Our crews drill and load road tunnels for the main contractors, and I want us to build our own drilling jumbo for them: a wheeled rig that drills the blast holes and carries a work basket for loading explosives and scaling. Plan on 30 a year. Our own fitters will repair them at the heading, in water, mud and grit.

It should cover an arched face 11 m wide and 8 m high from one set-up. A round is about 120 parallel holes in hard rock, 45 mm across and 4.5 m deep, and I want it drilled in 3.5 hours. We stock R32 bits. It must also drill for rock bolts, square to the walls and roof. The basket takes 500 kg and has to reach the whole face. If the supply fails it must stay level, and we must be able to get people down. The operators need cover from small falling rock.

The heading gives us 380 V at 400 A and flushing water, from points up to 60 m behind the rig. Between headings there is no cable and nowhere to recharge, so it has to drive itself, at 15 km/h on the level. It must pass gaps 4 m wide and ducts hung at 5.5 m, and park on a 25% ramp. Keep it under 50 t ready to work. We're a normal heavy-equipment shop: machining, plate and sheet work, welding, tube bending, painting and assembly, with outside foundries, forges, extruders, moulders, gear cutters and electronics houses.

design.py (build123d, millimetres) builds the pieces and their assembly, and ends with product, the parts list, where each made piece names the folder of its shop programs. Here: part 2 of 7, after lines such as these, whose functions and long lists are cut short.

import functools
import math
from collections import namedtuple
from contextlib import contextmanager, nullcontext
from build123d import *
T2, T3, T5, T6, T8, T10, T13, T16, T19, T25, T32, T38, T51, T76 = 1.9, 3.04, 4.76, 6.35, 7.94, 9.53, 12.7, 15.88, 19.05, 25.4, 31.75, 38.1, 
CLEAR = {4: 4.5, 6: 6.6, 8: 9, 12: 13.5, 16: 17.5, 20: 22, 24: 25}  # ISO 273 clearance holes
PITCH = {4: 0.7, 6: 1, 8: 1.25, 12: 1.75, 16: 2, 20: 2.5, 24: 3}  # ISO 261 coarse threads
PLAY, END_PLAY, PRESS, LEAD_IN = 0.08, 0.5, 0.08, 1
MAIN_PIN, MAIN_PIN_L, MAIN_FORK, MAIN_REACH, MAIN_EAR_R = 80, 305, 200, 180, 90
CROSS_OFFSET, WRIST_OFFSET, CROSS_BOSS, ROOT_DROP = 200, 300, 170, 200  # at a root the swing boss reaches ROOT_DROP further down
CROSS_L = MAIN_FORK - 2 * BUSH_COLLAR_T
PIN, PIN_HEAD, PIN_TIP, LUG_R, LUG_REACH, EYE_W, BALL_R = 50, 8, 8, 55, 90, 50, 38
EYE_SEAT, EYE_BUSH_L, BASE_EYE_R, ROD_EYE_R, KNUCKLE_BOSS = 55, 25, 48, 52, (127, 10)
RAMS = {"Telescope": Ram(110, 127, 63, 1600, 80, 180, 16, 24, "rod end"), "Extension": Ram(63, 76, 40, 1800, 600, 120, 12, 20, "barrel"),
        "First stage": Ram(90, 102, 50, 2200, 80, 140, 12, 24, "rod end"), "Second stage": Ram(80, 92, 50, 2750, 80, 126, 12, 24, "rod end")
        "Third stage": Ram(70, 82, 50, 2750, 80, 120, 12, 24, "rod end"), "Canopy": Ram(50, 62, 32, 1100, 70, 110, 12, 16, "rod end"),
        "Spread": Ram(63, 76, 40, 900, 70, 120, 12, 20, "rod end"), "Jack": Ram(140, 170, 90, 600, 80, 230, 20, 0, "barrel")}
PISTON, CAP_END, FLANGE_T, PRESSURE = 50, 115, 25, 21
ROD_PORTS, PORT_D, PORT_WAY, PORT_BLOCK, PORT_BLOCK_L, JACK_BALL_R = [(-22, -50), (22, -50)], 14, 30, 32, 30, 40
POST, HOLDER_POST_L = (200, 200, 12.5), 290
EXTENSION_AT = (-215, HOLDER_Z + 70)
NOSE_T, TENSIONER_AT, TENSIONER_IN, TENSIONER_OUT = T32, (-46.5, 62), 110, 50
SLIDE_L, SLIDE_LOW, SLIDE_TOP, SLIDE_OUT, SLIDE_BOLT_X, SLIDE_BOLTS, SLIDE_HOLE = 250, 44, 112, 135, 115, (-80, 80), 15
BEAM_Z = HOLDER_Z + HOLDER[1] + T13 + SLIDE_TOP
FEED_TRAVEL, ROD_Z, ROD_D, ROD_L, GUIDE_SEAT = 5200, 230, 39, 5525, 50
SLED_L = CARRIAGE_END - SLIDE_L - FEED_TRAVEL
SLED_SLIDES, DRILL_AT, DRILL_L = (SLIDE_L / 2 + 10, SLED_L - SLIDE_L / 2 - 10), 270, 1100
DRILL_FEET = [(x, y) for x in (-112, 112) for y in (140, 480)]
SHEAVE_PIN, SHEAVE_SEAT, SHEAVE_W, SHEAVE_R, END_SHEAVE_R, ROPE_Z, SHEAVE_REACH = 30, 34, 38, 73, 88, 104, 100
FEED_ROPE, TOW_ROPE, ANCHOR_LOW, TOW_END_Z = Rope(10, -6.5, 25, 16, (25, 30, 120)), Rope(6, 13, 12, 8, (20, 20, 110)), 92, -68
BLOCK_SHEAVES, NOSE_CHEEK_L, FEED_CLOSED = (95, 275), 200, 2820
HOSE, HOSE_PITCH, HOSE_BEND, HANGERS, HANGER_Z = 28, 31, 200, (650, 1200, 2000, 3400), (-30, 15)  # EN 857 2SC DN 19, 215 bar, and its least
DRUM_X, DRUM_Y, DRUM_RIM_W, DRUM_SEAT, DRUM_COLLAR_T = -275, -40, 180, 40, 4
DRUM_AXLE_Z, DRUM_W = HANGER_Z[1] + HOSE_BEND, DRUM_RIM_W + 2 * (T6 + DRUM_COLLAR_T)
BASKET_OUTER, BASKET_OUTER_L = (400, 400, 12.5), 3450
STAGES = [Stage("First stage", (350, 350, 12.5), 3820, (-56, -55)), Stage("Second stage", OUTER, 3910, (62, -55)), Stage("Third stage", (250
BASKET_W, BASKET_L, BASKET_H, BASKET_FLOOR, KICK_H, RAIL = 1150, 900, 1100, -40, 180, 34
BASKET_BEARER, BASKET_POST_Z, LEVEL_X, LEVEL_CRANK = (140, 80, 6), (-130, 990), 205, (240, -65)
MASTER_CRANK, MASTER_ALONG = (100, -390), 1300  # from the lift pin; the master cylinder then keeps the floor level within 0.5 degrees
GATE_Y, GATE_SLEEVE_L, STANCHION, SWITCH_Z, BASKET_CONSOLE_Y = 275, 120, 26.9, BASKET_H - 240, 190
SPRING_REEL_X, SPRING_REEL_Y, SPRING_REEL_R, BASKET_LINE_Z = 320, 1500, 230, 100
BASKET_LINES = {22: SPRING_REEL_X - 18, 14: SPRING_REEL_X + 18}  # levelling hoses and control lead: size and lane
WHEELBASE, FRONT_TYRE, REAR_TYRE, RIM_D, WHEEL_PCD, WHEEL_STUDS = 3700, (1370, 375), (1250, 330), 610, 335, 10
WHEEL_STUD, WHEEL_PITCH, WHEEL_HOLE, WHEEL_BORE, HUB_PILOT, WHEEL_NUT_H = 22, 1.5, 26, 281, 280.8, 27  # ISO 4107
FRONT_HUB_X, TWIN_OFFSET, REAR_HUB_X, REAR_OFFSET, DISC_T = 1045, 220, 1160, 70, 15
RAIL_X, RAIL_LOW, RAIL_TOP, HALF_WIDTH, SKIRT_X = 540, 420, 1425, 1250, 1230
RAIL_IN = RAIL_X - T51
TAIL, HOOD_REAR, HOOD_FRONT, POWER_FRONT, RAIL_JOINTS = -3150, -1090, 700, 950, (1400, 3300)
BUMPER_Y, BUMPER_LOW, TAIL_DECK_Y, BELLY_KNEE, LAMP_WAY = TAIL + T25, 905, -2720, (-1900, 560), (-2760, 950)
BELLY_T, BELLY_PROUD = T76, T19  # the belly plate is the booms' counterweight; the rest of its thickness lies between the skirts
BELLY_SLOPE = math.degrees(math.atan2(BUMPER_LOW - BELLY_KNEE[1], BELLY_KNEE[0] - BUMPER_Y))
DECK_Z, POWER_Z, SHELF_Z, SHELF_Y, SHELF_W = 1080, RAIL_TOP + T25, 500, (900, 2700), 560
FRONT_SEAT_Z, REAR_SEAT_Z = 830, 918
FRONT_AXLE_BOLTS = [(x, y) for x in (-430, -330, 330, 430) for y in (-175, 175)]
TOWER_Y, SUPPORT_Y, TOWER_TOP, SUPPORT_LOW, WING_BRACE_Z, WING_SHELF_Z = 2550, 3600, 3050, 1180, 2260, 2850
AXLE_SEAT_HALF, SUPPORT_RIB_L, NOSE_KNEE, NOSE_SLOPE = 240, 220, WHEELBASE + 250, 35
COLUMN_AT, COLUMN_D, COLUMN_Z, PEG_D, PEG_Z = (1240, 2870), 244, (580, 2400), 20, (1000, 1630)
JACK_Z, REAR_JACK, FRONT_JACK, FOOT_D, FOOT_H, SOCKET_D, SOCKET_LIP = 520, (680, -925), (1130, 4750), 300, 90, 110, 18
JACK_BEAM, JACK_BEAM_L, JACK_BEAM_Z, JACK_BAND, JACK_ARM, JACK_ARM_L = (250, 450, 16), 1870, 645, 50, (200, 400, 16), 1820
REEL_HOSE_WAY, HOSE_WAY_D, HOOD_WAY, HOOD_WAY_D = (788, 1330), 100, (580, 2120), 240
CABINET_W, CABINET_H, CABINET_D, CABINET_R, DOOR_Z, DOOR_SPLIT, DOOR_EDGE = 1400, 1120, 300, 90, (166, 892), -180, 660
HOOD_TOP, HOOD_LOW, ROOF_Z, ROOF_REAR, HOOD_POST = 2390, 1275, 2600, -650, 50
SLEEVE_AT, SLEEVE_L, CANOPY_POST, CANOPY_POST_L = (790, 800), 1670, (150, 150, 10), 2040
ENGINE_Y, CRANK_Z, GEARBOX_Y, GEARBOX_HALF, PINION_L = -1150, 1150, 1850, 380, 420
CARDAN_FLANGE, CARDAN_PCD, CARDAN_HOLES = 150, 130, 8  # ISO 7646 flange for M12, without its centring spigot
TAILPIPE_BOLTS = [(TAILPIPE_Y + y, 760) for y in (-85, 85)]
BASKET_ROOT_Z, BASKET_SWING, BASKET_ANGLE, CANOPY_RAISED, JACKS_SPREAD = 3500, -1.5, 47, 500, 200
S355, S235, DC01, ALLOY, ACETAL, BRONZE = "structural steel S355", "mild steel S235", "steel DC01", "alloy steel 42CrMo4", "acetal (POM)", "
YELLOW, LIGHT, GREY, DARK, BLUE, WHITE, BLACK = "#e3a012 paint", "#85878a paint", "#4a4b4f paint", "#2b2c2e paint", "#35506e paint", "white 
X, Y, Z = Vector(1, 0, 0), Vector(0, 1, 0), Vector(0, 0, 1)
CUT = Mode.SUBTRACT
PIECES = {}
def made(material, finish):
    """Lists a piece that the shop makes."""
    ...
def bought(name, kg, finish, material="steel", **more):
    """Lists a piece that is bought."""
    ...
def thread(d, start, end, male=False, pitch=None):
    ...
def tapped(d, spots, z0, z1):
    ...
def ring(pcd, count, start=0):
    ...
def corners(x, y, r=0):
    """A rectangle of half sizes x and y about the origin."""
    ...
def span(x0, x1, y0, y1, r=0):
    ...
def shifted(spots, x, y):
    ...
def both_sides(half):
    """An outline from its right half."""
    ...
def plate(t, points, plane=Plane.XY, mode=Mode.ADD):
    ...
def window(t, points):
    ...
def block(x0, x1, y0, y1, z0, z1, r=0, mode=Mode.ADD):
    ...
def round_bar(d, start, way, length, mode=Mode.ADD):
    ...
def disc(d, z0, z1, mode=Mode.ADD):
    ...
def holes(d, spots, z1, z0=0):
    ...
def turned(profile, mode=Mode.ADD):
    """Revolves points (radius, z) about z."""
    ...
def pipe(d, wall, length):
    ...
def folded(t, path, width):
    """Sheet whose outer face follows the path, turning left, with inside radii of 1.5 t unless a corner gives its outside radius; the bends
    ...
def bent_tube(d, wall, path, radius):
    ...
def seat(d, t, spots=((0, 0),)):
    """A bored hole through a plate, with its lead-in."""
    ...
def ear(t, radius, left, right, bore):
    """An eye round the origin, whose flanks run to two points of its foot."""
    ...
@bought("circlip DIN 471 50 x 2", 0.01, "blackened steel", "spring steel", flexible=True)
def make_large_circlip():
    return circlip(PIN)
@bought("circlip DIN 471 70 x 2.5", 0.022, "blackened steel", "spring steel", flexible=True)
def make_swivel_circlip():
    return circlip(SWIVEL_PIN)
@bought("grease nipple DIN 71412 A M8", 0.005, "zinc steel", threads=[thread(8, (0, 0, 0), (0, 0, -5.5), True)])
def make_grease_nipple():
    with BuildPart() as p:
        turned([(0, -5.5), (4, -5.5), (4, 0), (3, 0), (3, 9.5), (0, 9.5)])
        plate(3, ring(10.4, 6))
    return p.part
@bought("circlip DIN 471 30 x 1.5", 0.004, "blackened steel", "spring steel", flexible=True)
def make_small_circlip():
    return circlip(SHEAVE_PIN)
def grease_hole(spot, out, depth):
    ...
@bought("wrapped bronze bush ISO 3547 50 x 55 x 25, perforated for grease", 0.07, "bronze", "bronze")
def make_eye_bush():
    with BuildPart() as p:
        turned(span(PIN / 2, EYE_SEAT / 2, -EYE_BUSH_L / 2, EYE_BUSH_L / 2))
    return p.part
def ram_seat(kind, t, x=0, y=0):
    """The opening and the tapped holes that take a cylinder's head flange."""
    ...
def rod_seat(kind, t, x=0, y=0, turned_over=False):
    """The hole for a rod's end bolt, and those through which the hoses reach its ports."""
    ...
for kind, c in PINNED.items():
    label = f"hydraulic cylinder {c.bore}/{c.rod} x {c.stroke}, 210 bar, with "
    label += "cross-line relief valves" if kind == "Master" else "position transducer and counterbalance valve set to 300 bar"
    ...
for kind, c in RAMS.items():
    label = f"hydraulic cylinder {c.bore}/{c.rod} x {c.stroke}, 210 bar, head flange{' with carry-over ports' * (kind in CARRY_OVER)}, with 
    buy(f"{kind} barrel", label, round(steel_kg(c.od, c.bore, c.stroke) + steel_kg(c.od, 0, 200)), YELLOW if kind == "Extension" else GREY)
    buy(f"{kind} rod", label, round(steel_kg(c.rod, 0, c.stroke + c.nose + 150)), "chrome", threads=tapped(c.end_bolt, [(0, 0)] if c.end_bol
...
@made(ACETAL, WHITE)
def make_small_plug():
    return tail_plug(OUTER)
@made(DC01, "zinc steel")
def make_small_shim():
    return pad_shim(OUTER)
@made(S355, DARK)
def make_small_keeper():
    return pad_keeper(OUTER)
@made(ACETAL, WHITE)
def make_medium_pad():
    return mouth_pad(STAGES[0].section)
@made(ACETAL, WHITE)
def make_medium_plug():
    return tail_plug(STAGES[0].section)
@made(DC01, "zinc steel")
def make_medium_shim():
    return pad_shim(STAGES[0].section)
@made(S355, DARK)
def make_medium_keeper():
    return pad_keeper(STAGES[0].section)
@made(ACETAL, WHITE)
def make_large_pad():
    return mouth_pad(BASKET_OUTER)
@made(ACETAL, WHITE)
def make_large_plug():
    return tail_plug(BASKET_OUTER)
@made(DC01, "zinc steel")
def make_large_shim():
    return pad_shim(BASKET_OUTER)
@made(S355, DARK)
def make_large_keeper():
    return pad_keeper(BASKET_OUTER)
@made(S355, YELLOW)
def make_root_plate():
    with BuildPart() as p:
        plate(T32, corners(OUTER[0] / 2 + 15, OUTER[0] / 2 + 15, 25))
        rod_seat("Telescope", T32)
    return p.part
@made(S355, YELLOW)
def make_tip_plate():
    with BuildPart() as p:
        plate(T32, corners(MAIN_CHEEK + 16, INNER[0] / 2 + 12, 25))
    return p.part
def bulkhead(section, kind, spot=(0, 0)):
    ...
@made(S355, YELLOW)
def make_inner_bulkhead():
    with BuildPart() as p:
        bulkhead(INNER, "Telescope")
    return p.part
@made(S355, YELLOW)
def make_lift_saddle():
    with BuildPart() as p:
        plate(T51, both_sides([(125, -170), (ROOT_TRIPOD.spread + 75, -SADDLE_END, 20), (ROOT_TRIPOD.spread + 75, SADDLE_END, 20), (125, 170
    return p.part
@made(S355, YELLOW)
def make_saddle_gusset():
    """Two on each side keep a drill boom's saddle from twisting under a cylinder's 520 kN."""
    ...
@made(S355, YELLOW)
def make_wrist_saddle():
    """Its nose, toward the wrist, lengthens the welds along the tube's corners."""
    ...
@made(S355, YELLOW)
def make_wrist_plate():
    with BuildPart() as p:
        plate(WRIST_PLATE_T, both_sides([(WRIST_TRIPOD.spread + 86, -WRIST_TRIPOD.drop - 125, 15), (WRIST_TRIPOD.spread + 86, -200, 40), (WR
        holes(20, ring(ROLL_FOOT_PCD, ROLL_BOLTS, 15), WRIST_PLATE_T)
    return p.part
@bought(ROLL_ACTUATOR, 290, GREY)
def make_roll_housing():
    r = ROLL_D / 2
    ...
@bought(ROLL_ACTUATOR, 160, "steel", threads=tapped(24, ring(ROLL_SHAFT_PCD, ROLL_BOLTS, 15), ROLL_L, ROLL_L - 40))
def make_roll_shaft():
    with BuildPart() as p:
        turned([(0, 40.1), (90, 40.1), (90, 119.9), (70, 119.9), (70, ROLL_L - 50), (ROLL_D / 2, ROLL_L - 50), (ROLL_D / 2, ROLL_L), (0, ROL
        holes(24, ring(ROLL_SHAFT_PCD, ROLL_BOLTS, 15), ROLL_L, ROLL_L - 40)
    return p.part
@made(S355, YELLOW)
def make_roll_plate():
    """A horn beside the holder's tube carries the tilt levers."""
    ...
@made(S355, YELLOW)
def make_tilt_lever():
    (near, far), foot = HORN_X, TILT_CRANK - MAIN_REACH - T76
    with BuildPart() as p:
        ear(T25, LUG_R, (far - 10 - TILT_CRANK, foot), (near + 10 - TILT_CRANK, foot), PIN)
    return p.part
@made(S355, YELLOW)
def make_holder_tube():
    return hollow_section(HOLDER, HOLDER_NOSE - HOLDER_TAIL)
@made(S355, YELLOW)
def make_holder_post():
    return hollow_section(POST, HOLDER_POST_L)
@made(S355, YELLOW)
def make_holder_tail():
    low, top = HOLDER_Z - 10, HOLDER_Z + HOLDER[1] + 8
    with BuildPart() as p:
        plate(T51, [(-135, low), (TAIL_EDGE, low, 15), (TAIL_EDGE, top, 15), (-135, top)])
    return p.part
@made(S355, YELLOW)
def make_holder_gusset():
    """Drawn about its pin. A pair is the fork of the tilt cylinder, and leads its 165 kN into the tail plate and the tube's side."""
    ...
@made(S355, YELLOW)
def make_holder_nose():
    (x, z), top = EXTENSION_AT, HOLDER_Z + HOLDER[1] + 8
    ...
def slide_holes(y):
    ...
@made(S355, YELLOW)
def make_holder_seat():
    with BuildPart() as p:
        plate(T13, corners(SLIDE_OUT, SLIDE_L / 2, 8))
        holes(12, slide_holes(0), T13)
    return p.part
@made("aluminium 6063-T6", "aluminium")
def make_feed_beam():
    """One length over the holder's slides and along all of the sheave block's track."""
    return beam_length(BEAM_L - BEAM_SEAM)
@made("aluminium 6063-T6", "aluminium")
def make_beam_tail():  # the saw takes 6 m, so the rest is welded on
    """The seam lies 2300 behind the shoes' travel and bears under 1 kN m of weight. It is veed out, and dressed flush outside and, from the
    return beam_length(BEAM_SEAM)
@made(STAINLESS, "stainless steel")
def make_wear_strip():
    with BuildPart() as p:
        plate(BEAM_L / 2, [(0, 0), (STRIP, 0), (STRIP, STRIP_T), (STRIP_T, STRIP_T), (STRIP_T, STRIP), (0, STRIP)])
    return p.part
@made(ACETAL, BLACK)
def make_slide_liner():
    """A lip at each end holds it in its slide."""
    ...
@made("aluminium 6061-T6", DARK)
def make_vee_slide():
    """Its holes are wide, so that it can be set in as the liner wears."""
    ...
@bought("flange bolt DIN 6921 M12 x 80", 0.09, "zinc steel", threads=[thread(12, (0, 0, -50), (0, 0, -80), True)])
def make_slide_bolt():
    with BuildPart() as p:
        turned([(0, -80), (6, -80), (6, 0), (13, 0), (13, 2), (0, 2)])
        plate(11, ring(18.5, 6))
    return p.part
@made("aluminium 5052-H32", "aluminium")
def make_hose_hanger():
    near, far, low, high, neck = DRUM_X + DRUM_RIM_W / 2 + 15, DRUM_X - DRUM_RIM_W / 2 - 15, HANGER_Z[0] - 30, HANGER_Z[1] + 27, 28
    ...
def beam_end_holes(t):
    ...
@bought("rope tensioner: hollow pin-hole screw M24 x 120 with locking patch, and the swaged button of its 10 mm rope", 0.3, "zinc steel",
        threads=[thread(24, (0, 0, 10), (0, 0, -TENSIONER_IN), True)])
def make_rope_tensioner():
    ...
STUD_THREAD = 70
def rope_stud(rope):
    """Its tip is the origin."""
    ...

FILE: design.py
@bought("swaged swivel stud M16 with locking patch, on wire rope 10 mm 6x36, 70 kN", 0.2, "zinc steel", threads=[thread(16, (0, 0, STUD_THREAD), (0, 0, 0), True)])
def make_rope_stud():
    return rope_stud(FEED_ROPE)


@bought("swaged swivel stud M8 with locking patch, on wire rope 6 mm 6x19, 20 kN", 0.05, "zinc steel", threads=[thread(8, (0, 0, STUD_THREAD), (0, 0, 0), True)])
def make_tow_stud():
    return rope_stud(TOW_ROPE)


FEED_FOOT, FEED_PORTS, FEED_PORT_WAY = both_sides([(48, 0)]), both_sides([(46, -42)]), 25


@made(S355, DARK)
def make_feed_tail_plate():
    with BuildPart() as p:
        plate(T19, span(-100, 100, -105, 145, 15))
        beam_end_holes(T19)
        holes(CLEAR[12], FEED_FOOT, T19)
        holes(FEED_PORT_WAY, FEED_PORTS, T19)
    return p.part


@made(S355, "#9a9c9e paint")
def make_feed_nose_plate():
    x, z = EXTENSION_AT[0], EXTENSION_AT[1] - BEAM_Z
    with BuildPart() as p:
        plate(NOSE_T, [(100, -105, 15), (100, 150), (50, ROD_Z + 50, 30), (-50, ROD_Z + 50, 30), (-100, 150), (x - 45, z + 20, 20), (x - 45, z - 40, 20), (x + 40, z - 40, 20), (-40, -105, 30)])
        beam_end_holes(NOSE_T)
        holes(GUIDE_SEAT, [(0, ROD_Z)], NOSE_T)
        holes(CLEAR[20], [(x, z)], NOSE_T)
    return p.part


@made(S355, DARK)
def make_tail_cheek():
    with BuildPart() as p:
        plate(T13, both_sides([(END_SHEAVE_R + 8, -SHEAVE_REACH), (END_SHEAVE_R + 8, END_SHEAVE_R + 8, 70)]))
        seat(SHEAVE_PIN, T13)
    return p.part


@made(S355, "#9a9c9e paint")
def make_nose_cheek():
    with BuildPart() as p:
        plate(T13, both_sides([(90, -SHEAVE_REACH), (60, NOSE_CHEEK_L - SHEAVE_REACH)]))
        seat(SHEAVE_PIN, T13)
    return p.part


@made(S355, "#9a9c9e paint")
def make_pad_plate():
    with BuildPart() as p:
        disc(160, 0, T19)
        holes(16, [(0, 0)], T19)
    return p.part


@bought("rubber buffer 150 x 55 with M16 stud", 1.6, "black rubber", "rubber", threads=[thread(16, (0, 0, 0), (0, 0, -16), True)])
def make_nose_pad():
    with BuildPart() as p:
        turned([(0, -16), (8, -16), (8, 0), (75, 0), (75, 35), (60, 55), (0, 55)])
    return p.part


def grooved_sheave(r, rope, hub=0):
    """One round groove, 6% wider than its rope."""
    bore, half, groove = SHEAVE_SEAT / 2, rope.sheave_w / 2, 1.06 * rope.d
    with BuildPart() as p:
        turned([(bore, -half - hub), *([(25, -half - hub), (25, -half)] if hub else []), (r + 5, -half), (r + 5, half), (bore + LEAD_IN, half), (bore, half - LEAD_IN)])
        with BuildSketch(Plane.XZ):
            with Locations((r + rope.d, 0)):
                SlotCenterToCenter(2 * rope.d, groove)
        revolve(axis=Axis.Z, mode=CUT)
    return p.part


@made("steel C45", "zinc steel")
def make_sheave():
    return grooved_sheave(SHEAVE_R, FEED_ROPE, SHEAVE_W - FEED_ROPE.sheave_w)


@made("steel C45", "zinc steel")
def make_end_sheave():
    return grooved_sheave(END_SHEAVE_R, FEED_ROPE)


@made("steel C45", "zinc steel")
def make_tow_sheave():
    return grooved_sheave(END_SHEAVE_R, TOW_ROPE)


def wrapped_bush(length):
    with BuildPart() as p:
        turned(span(SHEAVE_PIN / 2, SHEAVE_SEAT / 2, -length / 2, length / 2))
    return p.part


@bought("wrapped plain bush ISO 3547 30 x 34 x 35, PTFE lined", 0.05, "bronze", "bronze")
def make_sheave_bush():
    return wrapped_bush(35)


@bought("wrapped plain bush ISO 3547 30 x 34 x 25, PTFE lined", 0.04, "bronze", "bronze")
def make_end_sheave_bush():
    return wrapped_bush(FEED_ROPE.sheave_w)


@bought("wrapped plain bush ISO 3547 30 x 34 x 12, PTFE lined", 0.02, "bronze", "bronze")
def make_tow_sheave_bush():
    return wrapped_bush(TOW_ROPE.sheave_w)


FEED_CYLINDER = "hydraulic cylinder 80/56 x 2600, 210 bar, with tapped base and ports in it, push side relieved at 90 bar"  # it pushes with 45 kN; its rod buckles at 250


@bought(FEED_CYLINDER, 43, DARK, threads=tapped(12, FEED_FOOT, 0, 32))
def make_feed_barrel():
    with BuildPart() as p:
        disc(92, 0, FEED_CLOSED - 40)
        block(-58, 58, -25, 54, 0, 50)
        block(-66.5, 66.5, -27, 27, FEED_CLOSED - 100, FEED_CLOSED - 40)
        disc(80, 60, 60 + PISTON + FEED_TRAVEL / 2, CUT)
        disc(56.2, 60, FEED_CLOSED, CUT)
        holes(12, FEED_FOOT, 32)
        holes(PORT_D, [(x, -z) for x, z in FEED_PORTS], 16)
    return p.part


@bought(FEED_CYLINDER, 54, "chrome", threads=[thread(24, (0, 0, 0), (0, 0, 25), True)])
def make_feed_rod():
    with BuildPart() as p:
        disc(79.8, 60 - FEED_CLOSED, 60 + PISTON - FEED_CLOSED)
        disc(56, 60 - FEED_CLOSED, 0)
        disc(24, 0, 25)
    return p.part


@made(S355, DARK)
def make_block_head():
    with BuildPart() as p:
        plate(T25, [(-45, -50), (2, -50), (2, TOW_END_Z - 10), (30, TOW_END_Z - 10), (45, -50), (45, 50), (-45, 50)])
        holes(24, [(0, 0)], T25)
        holes(TOW_ROPE.stud, [(TOW_ROPE.x, TOW_END_Z)], T25)
    return p.part


@made(S355, DARK)
def make_block_cheek():
    with BuildPart() as p:
        plate(T13, [(-40, 0), (40, 0), (40, BLOCK_SHEAVES[1] + 45, 25), (-40, BLOCK_SHEAVES[1] + 45, 25)])
        seat(SHEAVE_PIN, T13, [(0, y) for y in BLOCK_SHEAVES])
        holes(25, [(0, sum(BLOCK_SHEAVES) / 2)], T13)
    return p.part


@made(ACETAL, WHITE)
def make_block_shoe():
    with BuildPart() as p:
        turned([(0, -12), (11.5, -12), (12.54, -11), (12.54, 0), (27.7, 0), (27.7, 33.5), (26.7, 34.5), (0, 34.5)])
    return p.part


@made(S355, GREY)
def make_sled_plate():
    with BuildPart() as p:
        plate(T19, span(-SLIDE_OUT, SLIDE_OUT, 0, SLED_L, 15))
        for y0, y1 in ((60, 540), (740, SLED_L - 60)):
            window(T19, span(-60, 60, y0, y1, 40))
        window(T19, shifted(corners(FEED_ROPE.anchor[0] / 2 + 2, FEED_ROPE.anchor[2] / 2, 2), FEED_ROPE.x, SLED_L / 2))
        holes(12, [spot for y in SLED_SLIDES for spot in slide_holes(y)], T19)
        holes(16, shifted(DRILL_FEET, 0, DRILL_AT), T19)
    return p.part


def anchor_bar(rope):
    w, h, length = rope.anchor
    line = [(0, ROPE_Z - ANCHOR_LOW - h / 2)]
    with BuildPart() as p:
        plate(length, corners(w / 2, h / 2))
        holes(round(rope.stud - PITCH[rope.stud] - 0.01, 1), line, length)
        for z in (0, length - 42):
            holes(rope.stud, line, z + 42, z)
    return p.part


@made(S355, GREY)
def make_rope_anchor():
    return anchor_bar(FEED_ROPE)


@made(S355, GREY)
def make_tow_anchor():
    return anchor_bar(TOW_ROPE)


@made(S355, GREY)
def make_carriage_plate():
    with BuildPart() as p:
        plate(T13, span(DRUM_X + DRUM_W / 2 + END_PLAY, SLIDE_OUT, -SLIDE_L / 2, SLIDE_L / 2, 10))
        holes(12, slide_holes(0), T13)
    return p.part


@made(S355, GREY)
def make_drum_ear():
    foot = SLIDE_TOP + T13 - DRUM_AXLE_Z
    with BuildPart() as p:
        ear(T38, 40, (-60, foot), (60, foot), SHEAVE_PIN)
    return p.part


@made("aluminium 6063-T6", "aluminium")
def make_hose_drum():
    with BuildPart() as p:
        pipe(2 * HOSE_BEND - HOSE, 5, DRUM_RIM_W)
    return p.part


@made("aluminium 5052-H32", "aluminium")
def make_drum_flange():
    with BuildPart() as p:
        disc(2 * HOSE_BEND + HOSE + 2, 0, T6)
        holes(DRUM_SEAT, [(0, 0)], T6)
        holes(100, ring(230, 6), T6)
    return p.part


@made(ACETAL, WHITE)
def make_drum_bush():
    return collar_bush(SHEAVE_PIN + 0.2, DRUM_SEAT + PRESS, 16, 52, DRUM_COLLAR_T)


@made(S355, GREY)
def make_guide_plate():
    with BuildPart() as p:
        plate(NOSE_T, both_sides([(85, SLIDE_TOP + T13 - ROD_Z), (45, 50, 30)]))
        holes(GUIDE_SEAT, [(0, 0)], NOSE_T)
    return p.part


@made(ACETAL, WHITE)
def make_guide_bush():
    """The collar bears on z = 0; a barb behind the plate keeps it in when it is wet and worn."""
    bore, seat_r, barb, back = (ROD_D + 1) / 2, (GUIDE_SEAT + PRESS) / 2, GUIDE_SEAT / 2 + 0.4, -32
    with BuildPart() as p:
        turned([(bore, back - 4), (barb - 1.2, back - 4), (barb, back - 1), (barb, back), (seat_r, back), (seat_r, 0), (33, 0), (33, 10), (bore + LEAD_IN, 10), (bore, 10 - LEAD_IN)])
    return p.part


DRIFTER = "hydraulic rock drill 18 kW, 60 Hz, with rotation motor 700 N m, damper, flushing head and oil-mist inlet"
T38_PITCH, R32_PITCH = 15.6, 12.7  # ISO 10208 rope threads
MIST_INLET = 765


@bought(DRIFTER, 172, "#b9bbbd paint")
def make_rock_drill():
    """Along y, about the shank's axis."""
    base = SLIDE_TOP + T19 - ROD_Z
    with BuildPart() as p:
        plate(-560, span(-85, 85, base, 80, 25), Plane.XZ)  # percussion cylinder
        plate(-170, span(-125, 125, base + 6, 87, 50), Plane.XZ.offset(-560))  # gear case
        round_bar(130, (0, 730, 0), Y, 170)  # flushing head
        round_bar(140, (-85, 310, 0), -X, 55)  # accumulator
        round_bar(24, (-55, MIST_INLET, 0), -X, 22)  # oil-mist inlet, ahead of the splined driver
        round_bar(90, (100, 220, 25), Y, 190)  # rotation motor
        for y in {y for _, y in DRILL_FEET}:
            block(-132, 132, y - 35, y + 35, base, base + 28)
        holes(CLEAR[16], DRILL_FEET, base + 28, base)
        round_bar(45.1, (0, 620, 0), Y, 280, CUT)
        round_bar(60.2, (0, 619.9, 0), Y, 60.2, CUT)
    return p.part


@bought(DRIFTER, 6, "steel", threads=[thread(38, (0, 0, DRILL_L - 85), (0, 0, DRILL_L), True, T38_PITCH)])
def make_drill_shank():
    with BuildPart() as p:
        turned([(0, 620), (30, 620), (30, 680), (22.5, 680), (22.5, DRILL_L - 85), (19, DRILL_L - 85), (19, DRILL_L), (0, DRILL_L)])
    return p.part


@bought("coupling sleeve T38", 1.7, "blackened steel", threads=[thread(38, (0, 0, -85), (0, 0, 85), False, T38_PITCH)])
def make_rod_coupling():
    with BuildPart() as p:
        turned(span(19, 27.5, -85, 85))
    return p.part


@bought("drifter rod T38 - round 39 - R32 x 5525", 45, "blackened steel",
        threads=[thread(38, (0, 0, 85), (0, 0, 0), True, T38_PITCH), thread(32, (0, 0, ROD_L - 70), (0, 0, ROD_L), True, R32_PITCH)])
def make_drill_rod():
    with BuildPart() as p:
        turned([(7, 0), (19, 0), (19, 85), (ROD_D / 2, 85), (ROD_D / 2, ROD_L - 70), (16, ROD_L - 70), (16, ROD_L), (7, ROD_L)])
    return p.part


@bought("carbide button bit 45 mm, R32", 0.8, "#b08d3c paint", threads=[thread(32, (0, 0, -70), (0, 0, 0), False, R32_PITCH)])
def make_drill_bit():
    with BuildPart() as p:
        turned([(16, -70), (20.5, -70), (20.5, 15), (22.5, 35), (18, 42), (3, 42), (3, 0), (16, 0)])
        with Locations(*[(x, y, 44) for x, y in ring(25, 6)]):
            Cone(4.5, 2, 4)
    return p.part


# ---------------------------------------------------------------- basket
@made(S355, YELLOW)
def make_basket_boom_tube():
    return hollow_section(BASKET_OUTER, BASKET_OUTER_L)


@made(S355, YELLOW)
def make_basket_doubler():
    return doubler(BASKET_OUTER, BASKET_OUTER_L)


@made(S355, YELLOW)
def make_basket_collar():
    return collar(BASKET_OUTER)


@made(S355, YELLOW)
def make_basket_root_plate():
    with BuildPart() as p:
        plate(T32, corners(BASKET_OUTER[0] / 2, BASKET_OUTER[0] / 2 + 8, 25))
        rod_seat(STAGES[0].kind, T32, *STAGES[0].spot)
    return p.part


def stage_tube(k):
    return sliding_tube(STAGES[k].section, STAGES[k].length)


def stage_bulkhead(k):
    """Carries its own cylinder and the next one's rod, and lets the barrels of the stages before it pass. The pipes between the two lie on its open back."""
    with BuildPart() as p:
        bulkhead(STAGES[k].section, STAGES[k].kind, STAGES[k].spot)
        for stage in STAGES[:k]:
            holes(RAMS[stage.kind].od + 10, [stage.spot], T25)
        for stage in STAGES[k + 1:k + 2]:
            rod_seat(stage.kind, T25, *stage.spot, stage is STAGES[-1])
    return p.part


@made(S355, LIGHT)
def make_first_stage_tube():
    return stage_tube(0)


@made(S355, LIGHT)
def make_first_stage_bulkhead():
    return stage_bulkhead(0)


@made(S355, LIGHT)
def make_first_stage_collar():
    return collar(STAGES[0].section)


@made(S355, LIGHT)
def make_second_stage_tube():
    return stage_tube(1)


@made(S355, LIGHT)
def make_second_stage_bulkhead():
    return stage_bulkhead(1)


@made(S355, LIGHT)
def make_second_stage_collar():
    return collar(STAGES[1].section)


@made(S355, LIGHT)
def make_third_stage_tube():
    return stage_tube(2)


@made(S355, LIGHT)
def make_third_stage_bulkhead():
    return stage_bulkhead(2)


@made(S355, GREY)
def make_basket_tip_plate():
    with BuildPart() as p:
        plate(T25, [(-155, -143, 15), (LEVEL_X + 70, -143, 15), (SPRING_REEL_X + 55, 40, 15), (SPRING_REEL_X + 55, 143, 15), (-155, 143, 15)])
        for d, x in BASKET_LINES.items():
            holes(d + 2, [(x, BASKET_LINE_Z)], T25)
    return p.part


@made(S355, GREY)
def make_level_lever():
    along, up = LEVEL_CRANK
    with BuildPart() as p:
        ear(T25, LUG_R, (up - 60, -MAIN_REACH - along), (up + 125, -MAIN_REACH - along), PIN)
    return p.part


@made(S355, YELLOW)
def make_master_lever():
    """Drawn in (y, z) about its pin; its foot follows the draft of the root cross's swing boss, to which it is welded before that is bored."""
    def on_boss(z):
        return CROSS_BOSS / 2 + z * math.tan(math.radians(2)) - CROSS_OFFSET, z
    (y, z), heel = MASTER_CRANK, 15 - CROSS_L / 2 - ROOT_DROP
    foot = [(15, -295, 60), on_boss(-110), on_boss(heel), (-100, heel - 10), (-100, heel - 70, 30)]
    with BuildPart() as p:
        plate(T25, [(LUG_R, -LUG_R, 50), (LUG_R, LUG_R, 50), (-20, LUG_R, 30), *shifted(foot, -y, -z), (-40, -LUG_R, 60)])
        seat(EYE_SEAT, T25)
        grease_hole(Vector(0, -LUG_R, T25 / 2), -Y, LUG_R)
    return p.part


@made(S355, YELLOW)
def make_basket_post():
    return hollow_section(POST, BASKET_POST_Z[1] - BASKET_POST_Z[0])


@made(S355, YELLOW)
def make_basket_post_cap():
    with BuildPart() as p:
        plate(T25, span(-112, LEVEL_X + 70, -150, 112, 15))
        holes(6, shifted(SENSOR_FEET, *SENSOR_AT), T25)
    return p.part


@made(S355, YELLOW)
def make_basket_bearer():
    return hollow_section(BASKET_BEARER, BASKET_L)


@made(S355, YELLOW)
def make_basket_floor():
    with BuildPart() as p:
        plate(T6, corners(BASKET_W / 2 + 30, BASKET_L / 2 + 30, 20))
        holes(20, corners(BASKET_W / 2 - 100, BASKET_L / 2 - 100), T6)  # drains
    return p.part


@made(S235, YELLOW)
def make_kick_plate():
    x, y = BASKET_W / 2 + RAIL / 2 + T3, BASKET_L / 2 + RAIL / 2 + T3
    with BuildPart() as p:
        folded(T3, [(T3 - x, -y), (x, -y), (x, y)], KICK_H)
    return p.part


BASKET_RAIL_PATH, BASKET_RAIL_R = [(0, -BASKET_L / 2), (BASKET_W / 2, -BASKET_L / 2), (BASKET_W / 2, BASKET_L / 2), (0, BASKET_L / 2)], 100
TOP_RAIL_Z, KNEE_RAIL_Z, STANCHION_WAY, GATE_SLEEVE, GUARD_H = BASKET_H - RAIL / 2, (BASKET_H - RAIL) / 2, 27, 38, 157
STANCHIONS_X = (BASKET_W / 2 - 120, 160)
COPE, SLEEVE_COPE = (math.floor(math.sqrt(d * d - STANCHION ** 2) / 2) for d in (RAIL, GATE_SLEEVE))  # how far a coped end stops short of the other tube's axis
KNEE_RAIL_WAYS = [(x, end * BASKET_L / 2) for end in (-1, 1) for x in STANCHIONS_X]
GATE_RAIL_WAYS = [*KNEE_RAIL_WAYS[:2], (BASKET_W / 2, -GATE_Y)]


def cope(d, spot, way):
    """A saddle cut for a round tube whose axis passes through the spot."""
    round_bar(d, Vector(*spot) - way * STANCHION, way, 2 * STANCHION, CUT)


@made(S235, YELLOW)
def make_basket_rail():
    with BuildPart() as p:
        bent_tube(RAIL, 3, BASKET_RAIL_PATH, BASKET_RAIL_R)
    return p.part


@made(S235, YELLOW)
def make_knee_rail():
    """The stanchions, DN 20 pipe, pass through it; it is their jig when they are welded to the floor."""
    with BuildPart() as p:
        bent_tube(RAIL, 3, BASKET_RAIL_PATH, BASKET_RAIL_R)
        holes(STANCHION_WAY, KNEE_RAIL_WAYS, RAIL, -RAIL)
    return p.part


BASKET_GUARD_PATH, BASKET_GUARD_R = both_sides([(STANCHIONS_X[0], COPE), (STANCHIONS_X[0], GUARD_H)]), 80


@made(S235, GREY)
def make_basket_guard():
    """Meets the roof before a hand on the rail does."""
    with BuildPart() as p:
        bent_tube(STANCHION, 3, BASKET_GUARD_PATH, BASKET_GUARD_R)
        for side in (1, -1):
            cope(RAIL, (side * STANCHIONS_X[0], 0, 0), X)
    return p.part


def upright_post(wall):
    """In one length from the floor, coped to the top rail."""
    with BuildPart() as p:
        pipe(STANCHION, wall, TOP_RAIL_Z - COPE)
        cope(RAIL, (0, 0, TOP_RAIL_Z), X)
    return p.part


@made(S235, YELLOW)
def make_stanchion():
    return upright_post(3)


GATE_RAIL_PATH = [*BASKET_RAIL_PATH[:2], (BASKET_W / 2, 30 - GATE_Y)]


@made(S235, YELLOW)
def make_gate_rail():
    with BuildPart() as p:
        bent_tube(RAIL, 3, GATE_RAIL_PATH, BASKET_RAIL_R)
        holes(STANCHION_WAY, GATE_RAIL_WAYS, RAIL, -RAIL)
    return p.part


@made(S235, YELLOW)
def make_gate_post():
    return upright_post(4)


@made(S235, YELLOW)
def make_gate_sleeve():
    """2.5 of play a side lets the posts stand 5 off their spacing: 3 for welding, and the rest for the pipes' tolerance and the paint."""
    with BuildPart() as p:
        pipe(GATE_SLEEVE, 3, GATE_SLEEVE_L)
    return p.part


@made(S235, YELLOW)
def make_gate_bar():
    with BuildPart() as p:
        turned(span(STANCHION / 2 - 3, STANCHION / 2, SLEEVE_COPE - GATE_Y, GATE_Y - SLEEVE_COPE))
        for end in (1, -1):
            cope(GATE_SLEEVE, (0, 0, end * GATE_Y), Y)
    return p.part


@made(S235, YELLOW)
def make_basket_screen():
    with BuildPart() as p:
        plate(T3, span(110 - BASKET_L / 2, BASKET_L / 2 - 110, KICK_H, BASKET_H - 10, 10))
        for x in range(-280, 281, 80):
            window(T3, span(x - 18, x + 18, KICK_H + 60, SWITCH_Z - 100, 8))
        holes(CLEAR[6], SWITCH_BOLTS, T3)
    return p.part


STOP_FEET, CONSOLE_FEET, SENSOR_FEET, SENSOR_AT = both_sides([(25, 0)]), both_sides([(90, 0)]), both_sides([(42, 0)]), (190, 60)
SWITCH_BOLTS = shifted(STOP_FEET, 0, SWITCH_Z) + shifted(CONSOLE_FEET, BASKET_CONSOLE_Y, SWITCH_Z)


@bought("emergency stop button in enclosure, 2 NC contacts, 24 V 3 A, IP66", 0.3, "#c0281e plastic", "PC", threads=tapped(6, STOP_FEET, 0, 14))
def make_stop_button():
    with BuildPart() as p:
        plate(60, corners(38, 38, 8))
        turned([(0, 60), (12, 60), (12, 75), (22, 75), (20, 88), (0, 90)])
        holes(6, STOP_FEET, 14)
    return p.part


@bought("basket control box 24 V with CAN: three hold-to-run levers, enabling button and emergency lowering button, IP66", 2.5, DARK, "PC", threads=tapped(6, CONSOLE_FEET, 0, 14))
def make_basket_console():
    with BuildPart() as p:
        plate(90, corners(115, 50, 10))
        for x in (-70, 0, 70):
            round_bar(16, (x, 50, 50), Y, 55)
        holes(6, CONSOLE_FEET, 14)
    return p.part


@bought("two-channel safety inclinometer 24 V with CAN and two relay contacts that open at 8 degrees, IP67", 0.3, DARK, "aluminium")
def make_inclinometer():
    with BuildPart() as p:
        plate(6, corners(52, 28, 8))
        plate(32, corners(28, 28, 4))
        holes(CLEAR[6], SENSOR_FEET, 6)
    return p.part


SPRING_REEL, SPRING_REEL_FEET = "spring reel for 9 m of twin hose DN 6 and control cable, with rotary union and slip rings", corners(300, 60)
SPRING_REEL_MID = SPRING_REEL_X - BASKET_OUTER[0] / 2 - T19


@made(S355, YELLOW)
def make_spring_reel_pad():
    with BuildPart() as p:
        plate(T19, corners(25, 90, 6))
        holes(12, [(0, y) for _, y in SPRING_REEL_FEET[1:3]], T19)
    return p.part


@bought(SPRING_REEL, 16, DARK)
def make_spring_reel_stand():
    with BuildPart() as p:
        plate(12, corners(325, 85, 10))
        turned([(0, 0), (25, 0), (25, SPRING_REEL_MID + 50.1), (40, SPRING_REEL_MID + 50.1), (40, SPRING_REEL_MID + 90), (0, SPRING_REEL_MID + 90)])
        holes(CLEAR[12], SPRING_REEL_FEET, 12)
    return p.part


@bought(SPRING_REEL, 34, DARK)
def make_spring_reel_drum():
    cheek = [(25.05, 50), (SPRING_REEL_R + 25, 50), (SPRING_REEL_R + 25, 45), (SPRING_REEL_R - 11.5, 45)]
    with BuildPart() as p:
        turned(cheek + [(r, -z) for r, z in reversed(cheek)])
    return p.part


# ---------------------------------------------------------------- frame
def edge_holes(d, spots, way, t, depth):
    """Tapped holes in a plate's edge, drilled three pitches deeper."""
    for x, y in spots:
        round_bar(d, (x, y, t / 2), way, depth, CUT)
        round_bar(round(d - PITCH[d] - 0.01, 1), (x, y, t / 2), way, depth + 3 * PITCH[d], CUT)


@made(S355, GREY)
def make_rear_rail():
    seat_up = (BELLY_T - BELLY_PROUD) / math.cos(math.radians(BELLY_SLOPE))
    with BuildPart() as p:
        plate(T51, [*shifted([(BUMPER_Y, BUMPER_LOW), BELLY_KNEE], 0, seat_up), BELLY_KNEE, (HOOD_REAR, 500), (HOOD_REAR, DECK_Z - T25), (BUMPER_Y, DECK_Z - T25)])
        holes(HOSE_WAY_D, [LAMP_WAY], T51)
        holes(12, TAILPIPE_BOLTS, T51)
    return p.part


def grommet(d):
    with BuildPart() as p:
        turned([(d / 2 - 6, -45), (d / 2 - 0.1, -45), (d / 2 - 0.1, 0), (d / 2 + 12, 0), (d / 2 + 12, 5), (d / 2 - 6, 5)])
    return p.part


@bought("flanged EPDM grommet for a 100 mm hole", 0.15, "black rubber", "rubber")
def make_small_grommet():
    return grommet(HOSE_WAY_D)


@bought("flanged EPDM grommet for a 240 mm hole", 0.35, "black rubber", "rubber")
def make_large_grommet():
    return grommet(HOOD_WAY_D)


@made(S355, GREY)
def make_middle_rail():
    """The arch rises and reaches further forward, where the inner tyre comes in: 28 clear at full lock with the axle tilted."""
    arch = REAR_SEAT_Z + T32
    with BuildPart() as p:
        plate(T51, [(HOOD_REAR, 500), (-520, 470, 40), (-440, arch, 80), (300, arch, 200), (570, arch + 50, 120), (690, RAIL_LOW, 40),
                    (RAIL_JOINTS[0], RAIL_LOW), (RAIL_JOINTS[0], RAIL_TOP), (HOOD_REAR, RAIL_TOP)])
    return p.part


RAIL_MID, GEARBOX_BOLTS, TANK_BOLTS = RAIL_X - T51 / 2, (-220, 220), (1480, 2300)


@made(S355, GREY)
def make_front_rail():
    with BuildPart() as p:
        plate(T51, span(*RAIL_JOINTS, RAIL_LOW, RAIL_TOP))
        edge_holes(20, [(GEARBOX_Y + y, RAIL_LOW) for y in GEARBOX_BOLTS], Y, T51, 32)
        edge_holes(12, [(y, RAIL_TOP) for y in TANK_BOLTS], -Y, T51, 26)
    return p.part

@made(S355, GREY)
def make_nose_rail():
    arch, start, end = FRONT_SEAT_Z + T32, RAIL_JOINTS[1], FRONT_JACK[1] - JACK_BEAM[0] - JACK_BAND
    low, high = (JACK_BEAM_Z + side * (JACK_BEAM[1] / 2 + JACK_BAND - 20) for side in (-1, 1))
    with BuildPart() as p:
        plate(T51, [(start, RAIL_LOW), (WHEELBASE - 360, RAIL_LOW, 30), (WHEELBASE - 340, arch, 100), (WHEELBASE + 290, arch, 40), (WHEELBASE + 330, JACK_Z, 40), (end, low),
                    (end, high), (WHEELBASE + 400, SUPPORT_LOW, 200), (SUPPORT_Y, SUPPORT_LOW), (SUPPORT_Y, RAIL_TOP), (start, RAIL_TOP)])
    return p.part


JACK_BEAM_REAR, NOSE_FLOOR_Z = FRONT_JACK[1] - JACK_BEAM[0], FRONT_SEAT_Z + 5


def band_notches(plane, slope):
    """Where a sloping plate meets the two inner jack bands; the plane lies on the middle of its upper end edge, with x across the frame."""
    depth = JACK_BAND / math.cos(slope) + 0.1
    for side in (1, -1):
        plate(-T16, shifted(corners(T38 / 2 + 0.05, depth), side * (INNER_BAND_X + T38 / 2), 0), plane, CUT)


@made(S355, GREY)
def make_nose_deck():
    """Drawn in (y, z). With the rails, the axle seat and the nose floor it makes a closed box, which takes the front jacks' 400 kN m of bending and 500 of roll."""
    foot = JACK_BEAM_Z + JACK_BEAM[1] / 2 - 2 * JACK_BEAM[2] - 3
    slope = math.atan2(SUPPORT_LOW - foot, JACK_BEAM_REAR - NOSE_KNEE)
    with BuildPart() as p:
        folded(T16, [(JACK_BEAM_REAR, foot), (NOSE_KNEE, SUPPORT_LOW), (SUPPORT_Y - SUPPORT_RIB_L - 20, SUPPORT_LOW)], 2 * RAIL_IN)
        band_notches(Plane((JACK_BEAM_REAR, foot, RAIL_IN), x_dir=Z, z_dir=(math.sin(slope), math.cos(slope))), slope)
    return p.part


@made(S355, GREY)
def make_nose_floor():
    """Slopes from the axle seat to the jack beams."""
    slope = math.radians(NOSE_SLOPE)
    length = (JACK_BEAM_REAR - WHEELBASE - AXLE_SEAT_HALF - T16 * math.sin(slope)) / math.cos(slope)
    with BuildPart() as p:
        plate(T16, span(-RAIL_IN, RAIL_IN, 0, length))
        band_notches(Plane((0, length, T16)), slope)
        holes(30, [(0, length - 50)], T16)  # drain
    return p.part


@made(S355, GREY)
def make_nose_bulkhead():
    """One leads the boom support's roll into the box, and one ties the deck's knee to the axle seat."""
    low, high = FRONT_SEAT_Z + T32, SUPPORT_LOW - T16
    with BuildPart() as p:
        plate(T25, span(-RAIL_IN, RAIL_IN, low, high))
        holes(40, [(0, low + 45)], T25)  # vent
    return p.part


@made(S355, GREY)
def make_cross_member():
    with BuildPart() as p:
        plate(T38, both_sides([(150, 1290, 100), (150, 520), (RAIL_IN, 520), (RAIL_IN, RAIL_TOP - 20)]))
    return p.part


@made(S355, GREY)
def make_front_axle_seat():
    with BuildPart() as p:
        plate(T32, corners(RAIL_X + 30, AXLE_SEAT_HALF, 20))
        holes(24, FRONT_AXLE_BOLTS, T32)
    return p.part


CRADLE_BOLTS = corners(285, 150)


@made(S355, GREY)
def make_rear_axle_seat():
    with BuildPart() as p:
        plate(T32, corners(RAIL_X + 20, AXLE_SEAT_HALF, 20))
        holes(24, CRADLE_BOLTS, T32)
    return p.part


TAIL_LAMPS, LAMP_BOLTS = [(x, (BUMPER_LOW + DECK_Z - T25) / 2) for x in (-1100, 1100)], [(-75, 0), (75, 0)]


@made(S355, GREY)
def make_bumper():
    with BuildPart() as p:
        plate(T25, span(-SKIRT_X, SKIRT_X, BUMPER_LOW, DECK_Z))
        window(T25, span(-110, 110, BUMPER_LOW + 40, DECK_Z - 55, 15))  # towing pocket
        for x, z in TAIL_LAMPS:
            window(T25, shifted(corners(45, 40, 12), x, z))
            holes(CLEAR[12], shifted(LAMP_BOLTS, x, z), T25)
    return p.part


@made(S235, GREY)
def make_lamp_guard():
    with BuildPart() as p:
        block(-6, 6, -6, 6, -60, 60)
    return p.part


CABINET_FEET, ISOLATOR_AT, ISOLATOR_FEET = corners(CABINET_W / 2 - 70, 80), (860, -2900), [(0, -100), (0, 100)]
CABINET_BOLTS = shifted(CABINET_FEET, 0, TAIL + T6 + CABINET_D / 2)
ENGINE_FEET, RADIATOR_Y, RADIATOR_FEET = [(x, y) for x in (-510, 510) for y in (-330, -1020)], -2520, corners(570, 45)


@made(S355, GREY)
def make_tail_deck():
    with BuildPart() as p:
        plate(T25, span(-SKIRT_X, SKIRT_X, BUMPER_Y, TAIL_DECK_Y))
        holes(12, CABINET_BOLTS + shifted(ISOLATOR_FEET, *ISOLATOR_AT), T25)
    return p.part


@made(S355, GREY)
def make_engine_deck():
    with BuildPart() as p:
        plate(T25, span(440, 790, TAIL_DECK_Y, HOOD_REAR))
        holes(20, [s for s in shifted(ENGINE_FEET, 0, ENGINE_Y) if s[0] > 0], T25)
        holes(12, [s for s in shifted(RADIATOR_FEET, 0, RADIATOR_Y) if s[0] > 0], T25)
    return p.part


@made(S355, GREY)
def make_rear_skirt():
    with BuildPart() as p:
        plate(T19, [(BUMPER_Y, BUMPER_LOW), BELLY_KNEE, (BELLY_KNEE[0], 820), (-2250, 820, 700), (TAIL_DECK_Y, DECK_Z - T25), (BUMPER_Y, DECK_Z - T25)])
    return p.part


@made(S355, GREY)
def make_front_skirt():
    with BuildPart() as p:
        plate(T19, [BELLY_KNEE, (-800, 470, 30), (-800, 930, 300), (-520, HOOD_LOW - 5), (-1130, HOOD_LOW - 5), (-1560, 820, 700), (BELLY_KNEE[0], 820)])
        holes(90, [(-1140, 610)], T19)  # lashing eye
    return p.part


@made(S355, GREY)
def make_outrigger():
    with BuildPart() as p:
        plate(T38, span(RAIL_X, SKIRT_X - T19, JACK_Z - 15, RAIL_TOP))
        holes(HOSE_WAY_D, [REEL_HOSE_WAY], T38)
    return p.part


@made(S355, GREY)
def make_belly_plate():
    """Its rear corners make room for the tail lamps."""
    out, lamp = SKIRT_X - T19, TAIL_LAMPS[1][0] - 110
    with BuildPart() as p:
        plate(BELLY_T, both_sides([(lamp, 20), (lamp, 130, 30), (out, 130), (out, 1250)]))
        window(BELLY_T, span(-430, 430, 520, 760, 40))
    return p.part


@made(S355, GREY)
def make_rear_jack_seat():
    x, y = REAR_JACK
    with BuildPart() as p:
        plate(T32, [(RAIL_X - x, HOOD_REAR + T38 - y), (300, HOOD_REAR + T38 - y), (135, 130, 20), (RAIL_X - x, 130)])
        ram_seat("Jack", T32)
    return p.part


ARM_TAIL = RAMS["Spread"].nose + T25 - JACK_BEAM_L / 2
INNER_BAND_X = ARM_TAIL + RAMS["Spread"].stroke
ARM_HEAD, JACK_SEAT = ARM_TAIL + JACK_ARM_L + T25, 130


@made(S355, GREY)
def make_front_jack_seat():
    with BuildPart() as p:
        plate(T51, span(ARM_HEAD - FRONT_JACK[0], JACK_SEAT, -JACK_SEAT, JACK_SEAT))
        ram_seat("Jack", T51)
    return p.part


@made(S355, GREY)
def make_jack_beam():
    return hollow_section(JACK_BEAM, JACK_BEAM_L)


JACK_BOX = corners(JACK_BEAM[0] + JACK_BAND, JACK_BEAM[1] / 2 + JACK_BAND, 20)


@made(S355, GREY)
def make_jack_band():
    """Round both beams: in line with each rail, and where the arms' tails press."""
    with BuildPart() as p:
        plate(T38, JACK_BOX)
        window(T38, corners(JACK_BEAM[0] + 0.1, JACK_BEAM[1] / 2 + 0.1, 2 * JACK_BEAM[2]))
    return p.part


@made(S355, GREY)
def make_jack_beam_end():
    """The mouth of one beam, and the floor of the other."""
    w, h, wall = JACK_BEAM
    with BuildPart() as p:
        plate(T38, JACK_BOX)
        window(T38, shifted(corners(w / 2 - wall, h / 2 - wall, wall), w / 2, 0))
        rod_seat("Spread", T38, -w / 2)
    return p.part


@made(S355, GREY)
def make_jack_arm():
    return hollow_section(JACK_ARM, JACK_ARM_L)


@made(S355, GREY)
def make_arm_strip():
    """Greased; cut from the plate that leaves 1 of play between the two tubes as measured."""
    half = JACK_ARM[0] / 2 - 2 * JACK_ARM[2]
    with BuildPart() as p:
        plate(T8, span(-half, half, 0, JACK_ARM_L))
    return p.part


@made(S355, GREY)
def make_arm_bulkhead():
    with BuildPart() as p:
        bulkhead(JACK_ARM, "Spread")
    return p.part


@made(S355, GREY)
def make_arm_head():
    with BuildPart() as p:
        plate(T25, corners(JACK_SEAT + 10, JACK_ARM[1] / 2 + 20, 10))
    return p.part


@made(S355, GREY)
def make_arm_gusset():
    low, top, out = JACK_Z + T51, JACK_BEAM_Z + JACK_ARM[1] / 2, FRONT_JACK[0] + JACK_SEAT
    with BuildPart() as p:
        plate(T19, [(ARM_HEAD, low), (out, low), (out, low + 50), (ARM_HEAD + 50, top), (ARM_HEAD, top)])
    return p.part


@made(S355, DARK)
def make_jack_foot():
    with BuildPart() as p:
        disc(FOOT_D, 0, T25)
    return p.part


@made(S355, DARK)
def make_foot_boss():
    """Its neck lies on z = 0, and the sole toward +z."""
    bore, neck, rim = SOCKET_D / 2, SOCKET_D / 2 + 12, FOOT_D / 2 - 25
    with BuildPart() as p:
        turned([(bore, 0), (neck, 0), (neck, 20), (rim, FOOT_H - 10), (rim, FOOT_H), (bore, FOOT_H)])
    return p.part


@bought(PIECES["Jack rod"]["bought"], 5, "steel")
def make_jack_socket():
    """About the ball, on which it rocks 15 degrees each way."""
    with BuildPart() as p:
        disc(SOCKET_D, -SOCKET_LIP, FOOT_H - SOCKET_LIP)
        chamfer(p.edges().sort_by(Axis.Z)[-1], LEAD_IN)
        Sphere(JACK_BALL_R + 0.05, mode=CUT)
    return p.part


PACKS, PACK_Y, PACK_FEET = (-900, 0, 900), -430, corners(203, 174.5)  # IEC 250M feet


@made(S355, GREY)
def make_rear_power_deck():
    with BuildPart() as p:
        plate(T25, span(T3 - HALF_WIDTH, HALF_WIDTH - T3, HOOD_REAR, (HOOD_REAR + POWER_FRONT) / 2))
        holes(20, [s for x in PACKS for s in shifted(PACK_FEET, x, PACK_Y)], T25)
    return p.part


@made(S355, GREY)
def make_front_power_deck():
    with BuildPart() as p:
        plate(T25, both_sides([(HALF_WIDTH - T3, (HOOD_REAR + POWER_FRONT) / 2), (HALF_WIDTH - T3, HOOD_FRONT - T3), (940, HOOD_FRONT - T3), (940, POWER_FRONT, 20)]))
        for spot in both_sides([SLEEVE_AT]):
            rod_seat("Canopy", T25, *spot)
    return p.part


SHELF_X, SHELF_BAYS, UNIT_FEET = RAIL_X + SHELF_W / 2, (1220, 1800, 2380), corners(170, 250)


@made(S355, GREY)
def make_side_shelf():
    with BuildPart() as p:
        plate(T19, span(RAIL_X, RAIL_X + SHELF_W, *SHELF_Y))
        holes(12, [s for y in SHELF_BAYS for s in shifted(UNIT_FEET, SHELF_X, y)], T19)
    return p.part


# ---------------------------------------------------------------- boom support
VALVE_BANKS, VALVE_FEET = {"left": (-270, 2820), "right": (270, 2820), "middle": (-270, 2380), "basket": (270, 2380)}, corners(200, 70)
FLUSHING_AT, EMERGENCY_PUMP_AT, LOWERING_AT, SIDE_UNIT_FEET = (2690, 2590), (2690, 1900), (2990, 1900), corners(60, 150)  # on the tower's right side
INTERLOCK_AT, DIVERTER_AT, BRAKE_VALVE_AT = FLUSHING_AT, EMERGENCY_PUMP_AT, LOWERING_AT  # opposite them, on its left side


@made(S355, DARK)
def make_tower_side():
    spots = [s for spot in (FLUSHING_AT, EMERGENCY_PUMP_AT, LOWERING_AT) for s in shifted(SIDE_UNIT_FEET, *spot)]  # tapped from both faces
    with BuildPart() as p:
        plate(T51, span(TOWER_Y, SUPPORT_Y, RAIL_TOP, TOWER_TOP))
        holes(10.2, spots, T51)
        for z in (0, T51 - 22):
            holes(12, spots, z + 22, z)
    return p.part


@made(S355, DARK)
def make_tower_back():
    with BuildPart() as p:
        plate(T25, span(-RAIL_X, RAIL_X, RAIL_TOP, TOWER_TOP))
        window(T25, span(-150, 150, 2520, 2680, 40))
        holes(12, [s for spot in VALVE_BANKS.values() for s in shifted(VALVE_FEET, *spot)], T25)
    return p.part


@made(S355, DARK)
def make_tower_top():
    with BuildPart() as p:
        plate(T25, span(-RAIL_X, RAIL_X, TOWER_Y - T25, SUPPORT_Y))
    return p.part


@made(S355, YELLOW)
def make_support_plate():
    with BuildPart() as p:
        plate(T51, both_sides([(RAIL_X, SUPPORT_LOW), (RAIL_X, TOWER_TOP + 50), (170, TOWER_TOP + 120, 80), (160, BASKET_ROOT_Z + 170, 30)]))
        window(T51, span(-150, 150, 2520, 2680, 40))
    return p.part


@made(S355, YELLOW)
def make_tower_gusset():
    """Spans the tower's top, and takes the basket boom's pull into the tower's back."""
    back, foot, top = TOWER_Y - T25, TOWER_TOP + T25, BASKET_ROOT_Z + 140
    with BuildPart() as p:
        plate(T25, [(back, foot), (SUPPORT_Y, foot), (SUPPORT_Y, top), (SUPPORT_Y - 40, top), (SUPPORT_Y - 420, foot + 220, 300), (back, foot + 80)])
    return p.part


@made(S355, YELLOW)
def make_wing_plate():
    with BuildPart() as p:
        plate(T51, [(RAIL_X, 1950), (1420, 2125, 15), (1420, 2420, 100), (1170, TOWER_TOP + 50, 30), (RAIL_X, TOWER_TOP + 50)])
    return p.part


@made(S355, YELLOW)
def make_wing_shelf():
    x, y = COLUMN_AT
    with BuildPart() as p:
        plate(T25, [(RAIL_X, TOWER_Y + 250), (x + 75, y - 75, 50), (x + 75, y + 75, 50), (1200, SUPPORT_Y), (RAIL_X, SUPPORT_Y)])
    return p.part


@made(S355, DARK)
def make_wing_brace():
    with BuildPart() as p:
        plate(T25, [(RAIL_X, SUPPORT_Y - 700), (RAIL_X + 40, SUPPORT_Y - 700), (1400, SUPPORT_Y - 40), (1400, SUPPORT_Y), (RAIL_X, SUPPORT_Y)])
    return p.part


@made(S355, DARK)
def make_wing_rib():
    with BuildPart() as p:
        plate(T25, span(SUPPORT_Y - 160, SUPPORT_Y, WING_BRACE_Z + T25, WING_SHELF_Z))
    return p.part


@made(S355, DARK)
def make_support_rib():
    with BuildPart() as p:
        plate(T25, span(SUPPORT_Y - SUPPORT_RIB_L, SUPPORT_Y, SUPPORT_LOW, TOWER_TOP))
    return p.part


@made(S355, YELLOW)
def make_column():
    with BuildPart() as p:
        pipe(COLUMN_D, 10, COLUMN_Z[1] - COLUMN_Z[0])
    return p.part

@made(S355, YELLOW)
def make_column_band():
    with BuildPart() as p:
        pipe(COLUMN_D + 36.2, 18, T13)
    return p.part


@made(S235, LIGHT)
def make_column_peg():
    with BuildPart() as p:
        disc(PEG_D, 0, 100)
    return p.part


@made(S355, YELLOW)
def make_column_cap():
    with BuildPart() as p:
        pipe(COLUMN_D - 8, 100, T13)
    return p.part


@made(S355, LIGHT)
def make_column_stay():
    with BuildPart() as p:
        pipe(89, 10, WING_SHELF_Z - COLUMN_Z[1] - T13)
    return p.part


@made(S355, GREY)
def make_column_foot():
    x, y = COLUMN_AT
    with BuildPart() as p:
        plate(T25, [(RAIL_X, y - 135), (x + 135, y - 135, 120), (x + 135, y + 135, 120), (RAIL_X, y + 135)])
    return p.part


@made(S355, YELLOW)
def make_column_bracket():
    y = COLUMN_AT[1] + COLUMN_D / 2
    with BuildPart() as p:
        plate(T19, [(y, 1720), (SUPPORT_Y - 150, 1780, 100), (SUPPORT_Y, 1950), (SUPPORT_Y, 2240), (SUPPORT_Y - 80, 2240), (SUPPORT_Y - 200, 2040, 100), (y, 2040)])
    return p.part


# ---------------------------------------------------------------- drive line
FRONT_AXLE = "rigid planetary drive axle 20:1, 45 t, with wet disc service brakes and a spring-applied, oil-released parking and emergency brake, 100 kN m at the wheels"
REAR_AXLE = "oscillating planetary steer axle 18.25:1, 20 t, with wet disc brakes, steering cylinder 90/50 and links"  # geared to suit the smaller tyres
GEARBOX = "powershift gearbox with drop box, 3 speeds each way, 180 kW, with neutral switch"
ENGINE = "diesel engine 6 cylinders, 173 kW, 907 N m, with torque converter, gear pump 40 cm3, 24 V starter with start relay, 24 V fuel solenoid, injection pump with throttle lever, air cleaner and exhaust cleaner"
CARDAN_BOLTS, CARDAN_L = ring(CARDAN_PCD, CARDAN_HOLES, 180 / CARDAN_HOLES), GEARBOX_Y - GEARBOX_HALF - PINION_L
HUB_STUDS = ring(WHEEL_PCD, WHEEL_STUDS)
FRONT_STUD_L, REAR_STUD_L = (discs * DISC_T + WHEEL_NUT_H + 3 for discs in (2, 1))


def wheel_studs(z, length):
    for x, y in HUB_STUDS:
        round_bar(WHEEL_STUD, (x, y, z), Z, length)


def stud_threads(z, length):
    return [thread(WHEEL_STUD, (x, y, z + length), (x, y, z + length - WHEEL_NUT_H - 8), True, WHEEL_PITCH) for x, y in HUB_STUDS]


def shaft_room(start, way, length, collar_at):
    """The bore of a unit's housing for a shaft of 60 with a thrust collar."""
    round_bar(60.1, start, way, length, CUT)
    round_bar(90.2, Vector(*start) + way * (collar_at - 0.1), way, 30.2, CUT)


def flanged_shaft(start, end, collar_at, both=False, gear=None):
    with BuildPart() as p:
        disc(60, start, end)
        disc(90, collar_at, collar_at + 30)
        if gear:
            disc(*gear)
        for z in (end - 20, start)[:1 + both]:
            disc(CARDAN_FLANGE, z, z + 20)
            holes(12, CARDAN_BOLTS, z + 20, z)
    return p.part
